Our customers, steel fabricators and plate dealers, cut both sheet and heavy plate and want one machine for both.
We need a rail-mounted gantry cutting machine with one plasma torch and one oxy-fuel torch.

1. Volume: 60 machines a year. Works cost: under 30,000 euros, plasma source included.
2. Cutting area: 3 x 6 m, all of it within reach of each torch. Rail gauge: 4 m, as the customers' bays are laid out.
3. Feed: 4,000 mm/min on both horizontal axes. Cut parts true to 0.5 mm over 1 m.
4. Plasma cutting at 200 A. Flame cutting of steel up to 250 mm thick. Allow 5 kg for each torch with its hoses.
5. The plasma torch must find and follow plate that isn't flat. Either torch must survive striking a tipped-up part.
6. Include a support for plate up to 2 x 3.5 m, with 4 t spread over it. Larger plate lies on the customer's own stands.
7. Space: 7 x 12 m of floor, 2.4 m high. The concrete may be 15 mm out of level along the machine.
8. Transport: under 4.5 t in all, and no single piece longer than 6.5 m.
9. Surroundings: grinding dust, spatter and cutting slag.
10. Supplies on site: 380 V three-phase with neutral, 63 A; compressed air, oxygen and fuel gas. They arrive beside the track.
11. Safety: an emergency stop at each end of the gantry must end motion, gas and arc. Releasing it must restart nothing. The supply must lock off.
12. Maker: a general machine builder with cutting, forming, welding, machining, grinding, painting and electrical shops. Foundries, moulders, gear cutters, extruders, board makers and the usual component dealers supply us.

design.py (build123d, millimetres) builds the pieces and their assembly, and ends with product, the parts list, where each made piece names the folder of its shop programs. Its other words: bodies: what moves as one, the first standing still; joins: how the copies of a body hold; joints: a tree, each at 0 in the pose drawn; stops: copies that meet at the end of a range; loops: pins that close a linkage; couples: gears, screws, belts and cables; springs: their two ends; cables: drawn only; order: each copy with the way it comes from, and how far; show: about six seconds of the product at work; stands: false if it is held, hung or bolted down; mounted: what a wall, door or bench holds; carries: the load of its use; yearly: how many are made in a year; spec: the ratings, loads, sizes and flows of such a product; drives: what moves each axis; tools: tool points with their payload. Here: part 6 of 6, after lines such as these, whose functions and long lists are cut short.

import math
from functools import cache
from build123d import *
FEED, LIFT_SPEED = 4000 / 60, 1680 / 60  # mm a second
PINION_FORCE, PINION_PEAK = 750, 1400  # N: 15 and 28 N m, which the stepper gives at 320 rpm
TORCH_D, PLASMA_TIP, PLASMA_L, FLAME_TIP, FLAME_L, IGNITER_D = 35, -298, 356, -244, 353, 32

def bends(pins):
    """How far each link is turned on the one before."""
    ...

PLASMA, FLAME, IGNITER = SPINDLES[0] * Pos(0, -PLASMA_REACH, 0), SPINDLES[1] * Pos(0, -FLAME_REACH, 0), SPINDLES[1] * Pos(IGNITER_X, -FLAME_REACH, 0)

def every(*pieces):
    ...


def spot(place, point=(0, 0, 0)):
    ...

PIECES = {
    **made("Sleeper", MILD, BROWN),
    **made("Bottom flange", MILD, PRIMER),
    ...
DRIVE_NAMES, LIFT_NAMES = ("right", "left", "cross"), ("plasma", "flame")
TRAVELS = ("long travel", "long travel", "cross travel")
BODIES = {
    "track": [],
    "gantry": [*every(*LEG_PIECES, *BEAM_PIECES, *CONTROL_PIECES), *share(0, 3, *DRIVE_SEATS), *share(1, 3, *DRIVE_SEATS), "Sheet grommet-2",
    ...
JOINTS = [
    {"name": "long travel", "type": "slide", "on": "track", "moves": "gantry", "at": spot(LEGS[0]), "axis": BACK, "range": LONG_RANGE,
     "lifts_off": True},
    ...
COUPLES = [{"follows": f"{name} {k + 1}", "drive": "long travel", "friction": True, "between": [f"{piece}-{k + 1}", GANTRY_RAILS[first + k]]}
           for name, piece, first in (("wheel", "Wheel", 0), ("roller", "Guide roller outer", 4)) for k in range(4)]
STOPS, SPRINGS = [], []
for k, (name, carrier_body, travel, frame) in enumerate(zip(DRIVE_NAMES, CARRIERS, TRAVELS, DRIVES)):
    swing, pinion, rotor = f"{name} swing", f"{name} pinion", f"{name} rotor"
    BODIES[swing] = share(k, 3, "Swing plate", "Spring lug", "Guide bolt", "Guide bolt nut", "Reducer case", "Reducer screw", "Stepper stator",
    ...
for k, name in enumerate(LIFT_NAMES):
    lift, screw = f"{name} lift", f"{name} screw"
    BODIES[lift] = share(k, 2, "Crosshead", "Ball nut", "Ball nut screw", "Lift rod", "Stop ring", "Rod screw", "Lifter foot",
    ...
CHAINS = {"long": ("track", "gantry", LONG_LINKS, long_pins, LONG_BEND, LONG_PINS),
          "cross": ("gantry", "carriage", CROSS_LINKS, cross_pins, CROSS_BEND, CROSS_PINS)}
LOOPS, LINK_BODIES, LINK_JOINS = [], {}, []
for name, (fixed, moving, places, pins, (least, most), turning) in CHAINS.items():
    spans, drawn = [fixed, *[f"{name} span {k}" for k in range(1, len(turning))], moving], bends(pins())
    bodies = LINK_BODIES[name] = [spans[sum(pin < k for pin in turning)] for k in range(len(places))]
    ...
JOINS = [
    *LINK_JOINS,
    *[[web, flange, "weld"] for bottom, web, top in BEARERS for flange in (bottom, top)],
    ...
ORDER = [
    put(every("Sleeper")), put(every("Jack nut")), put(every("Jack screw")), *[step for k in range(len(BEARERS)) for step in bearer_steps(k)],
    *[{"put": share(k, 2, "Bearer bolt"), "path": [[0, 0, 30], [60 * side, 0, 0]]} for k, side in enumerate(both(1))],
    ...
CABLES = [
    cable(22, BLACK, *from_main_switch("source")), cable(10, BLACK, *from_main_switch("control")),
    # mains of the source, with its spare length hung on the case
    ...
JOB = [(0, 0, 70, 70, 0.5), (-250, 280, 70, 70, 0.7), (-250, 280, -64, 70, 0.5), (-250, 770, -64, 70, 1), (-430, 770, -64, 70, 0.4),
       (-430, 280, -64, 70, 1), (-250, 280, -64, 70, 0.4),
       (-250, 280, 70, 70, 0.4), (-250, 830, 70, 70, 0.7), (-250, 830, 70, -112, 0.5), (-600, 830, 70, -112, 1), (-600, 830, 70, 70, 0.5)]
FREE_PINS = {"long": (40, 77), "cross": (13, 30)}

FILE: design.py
def show():
    steps, drawn = [], {name: bends(chain[3]()) for name, chain in CHAINS.items()}
    for start, end in zip([(0, 0, 0, 0), *JOB], JOB):
        count = max(1, math.ceil(max(abs(end[k] - start[k]) for k in (0, 1)) / 35))
        for n in range(1, count + 1):
            values = [a + (b - a) * n / count for a, b in zip(start[:4], end)]
            move = dict(zip(("long travel", "cross travel", "plasma lift", "flame lift"), values))
            for (name, chain), travel in zip(CHAINS.items(), values):
                now = bends(chain[3](travel))
                move |= {f"{name} pin {k}": round(now[k] - drawn[name][k], 4) for k in chain[5][:-1] if k not in FREE_PINS[name]}
            steps.append({"move": move, "seconds": end[4] / count, "steady": count > 1})
    return steps


product = {
    "name": "CNC gantry plasma and flame cutting machine",
    "yearly": 60,
    "pieces": PIECES,
    "bodies": BODIES,
    "joins": JOINS,
    "joints": JOINTS,
    "stops": STOPS,
    "springs": SPRINGS,
    "couples": COUPLES,
    "loops": LOOPS,
    "drives": [  # an unpowered lift is held by its motor's brake
        *[{"joint": travel, "by": [f"Stepper stator-{k + 1}", f"Stepper rotor-{k + 1}"], "rated": PINION_FORCE, "peak": PINION_PEAK, "speed": FEED,
           "brake": False} for k, travel in enumerate(TRAVELS)],
        *[{"joint": f"{name} lift", "by": [f"Lift motor-{k + 1}", f"Lift motor shaft-{k + 1}"], "rated": 900, "peak": 1100, "speed": LIFT_SPEED,
           "brake": True} for k, name in enumerate(LIFT_NAMES)]],
    "tools": [{"on": "Plasma torch-1", "at": spot(PLASMA, (0, 0, PLASMA_TIP)), "payload_kg": 5},
              {"on": "Flame torch-1", "at": spot(FLAME, (0, 0, FLAME_TIP)), "payload_kg": 5}],
    "cables": CABLES,
    "order": ORDER,
    "stands": False,
    "mounted": every("Sleeper", "Table foot"),  # the sleepers are anchored; the table only stands by its weight
    "carries": [{"on": every("Slat"), "newtons": 40000}],  # raised in their sleeves, the torches clear 250 of plate
    "show": show(),
    "spec": {"grams": 3630000, "volts": 230, "watts": 2000},
}
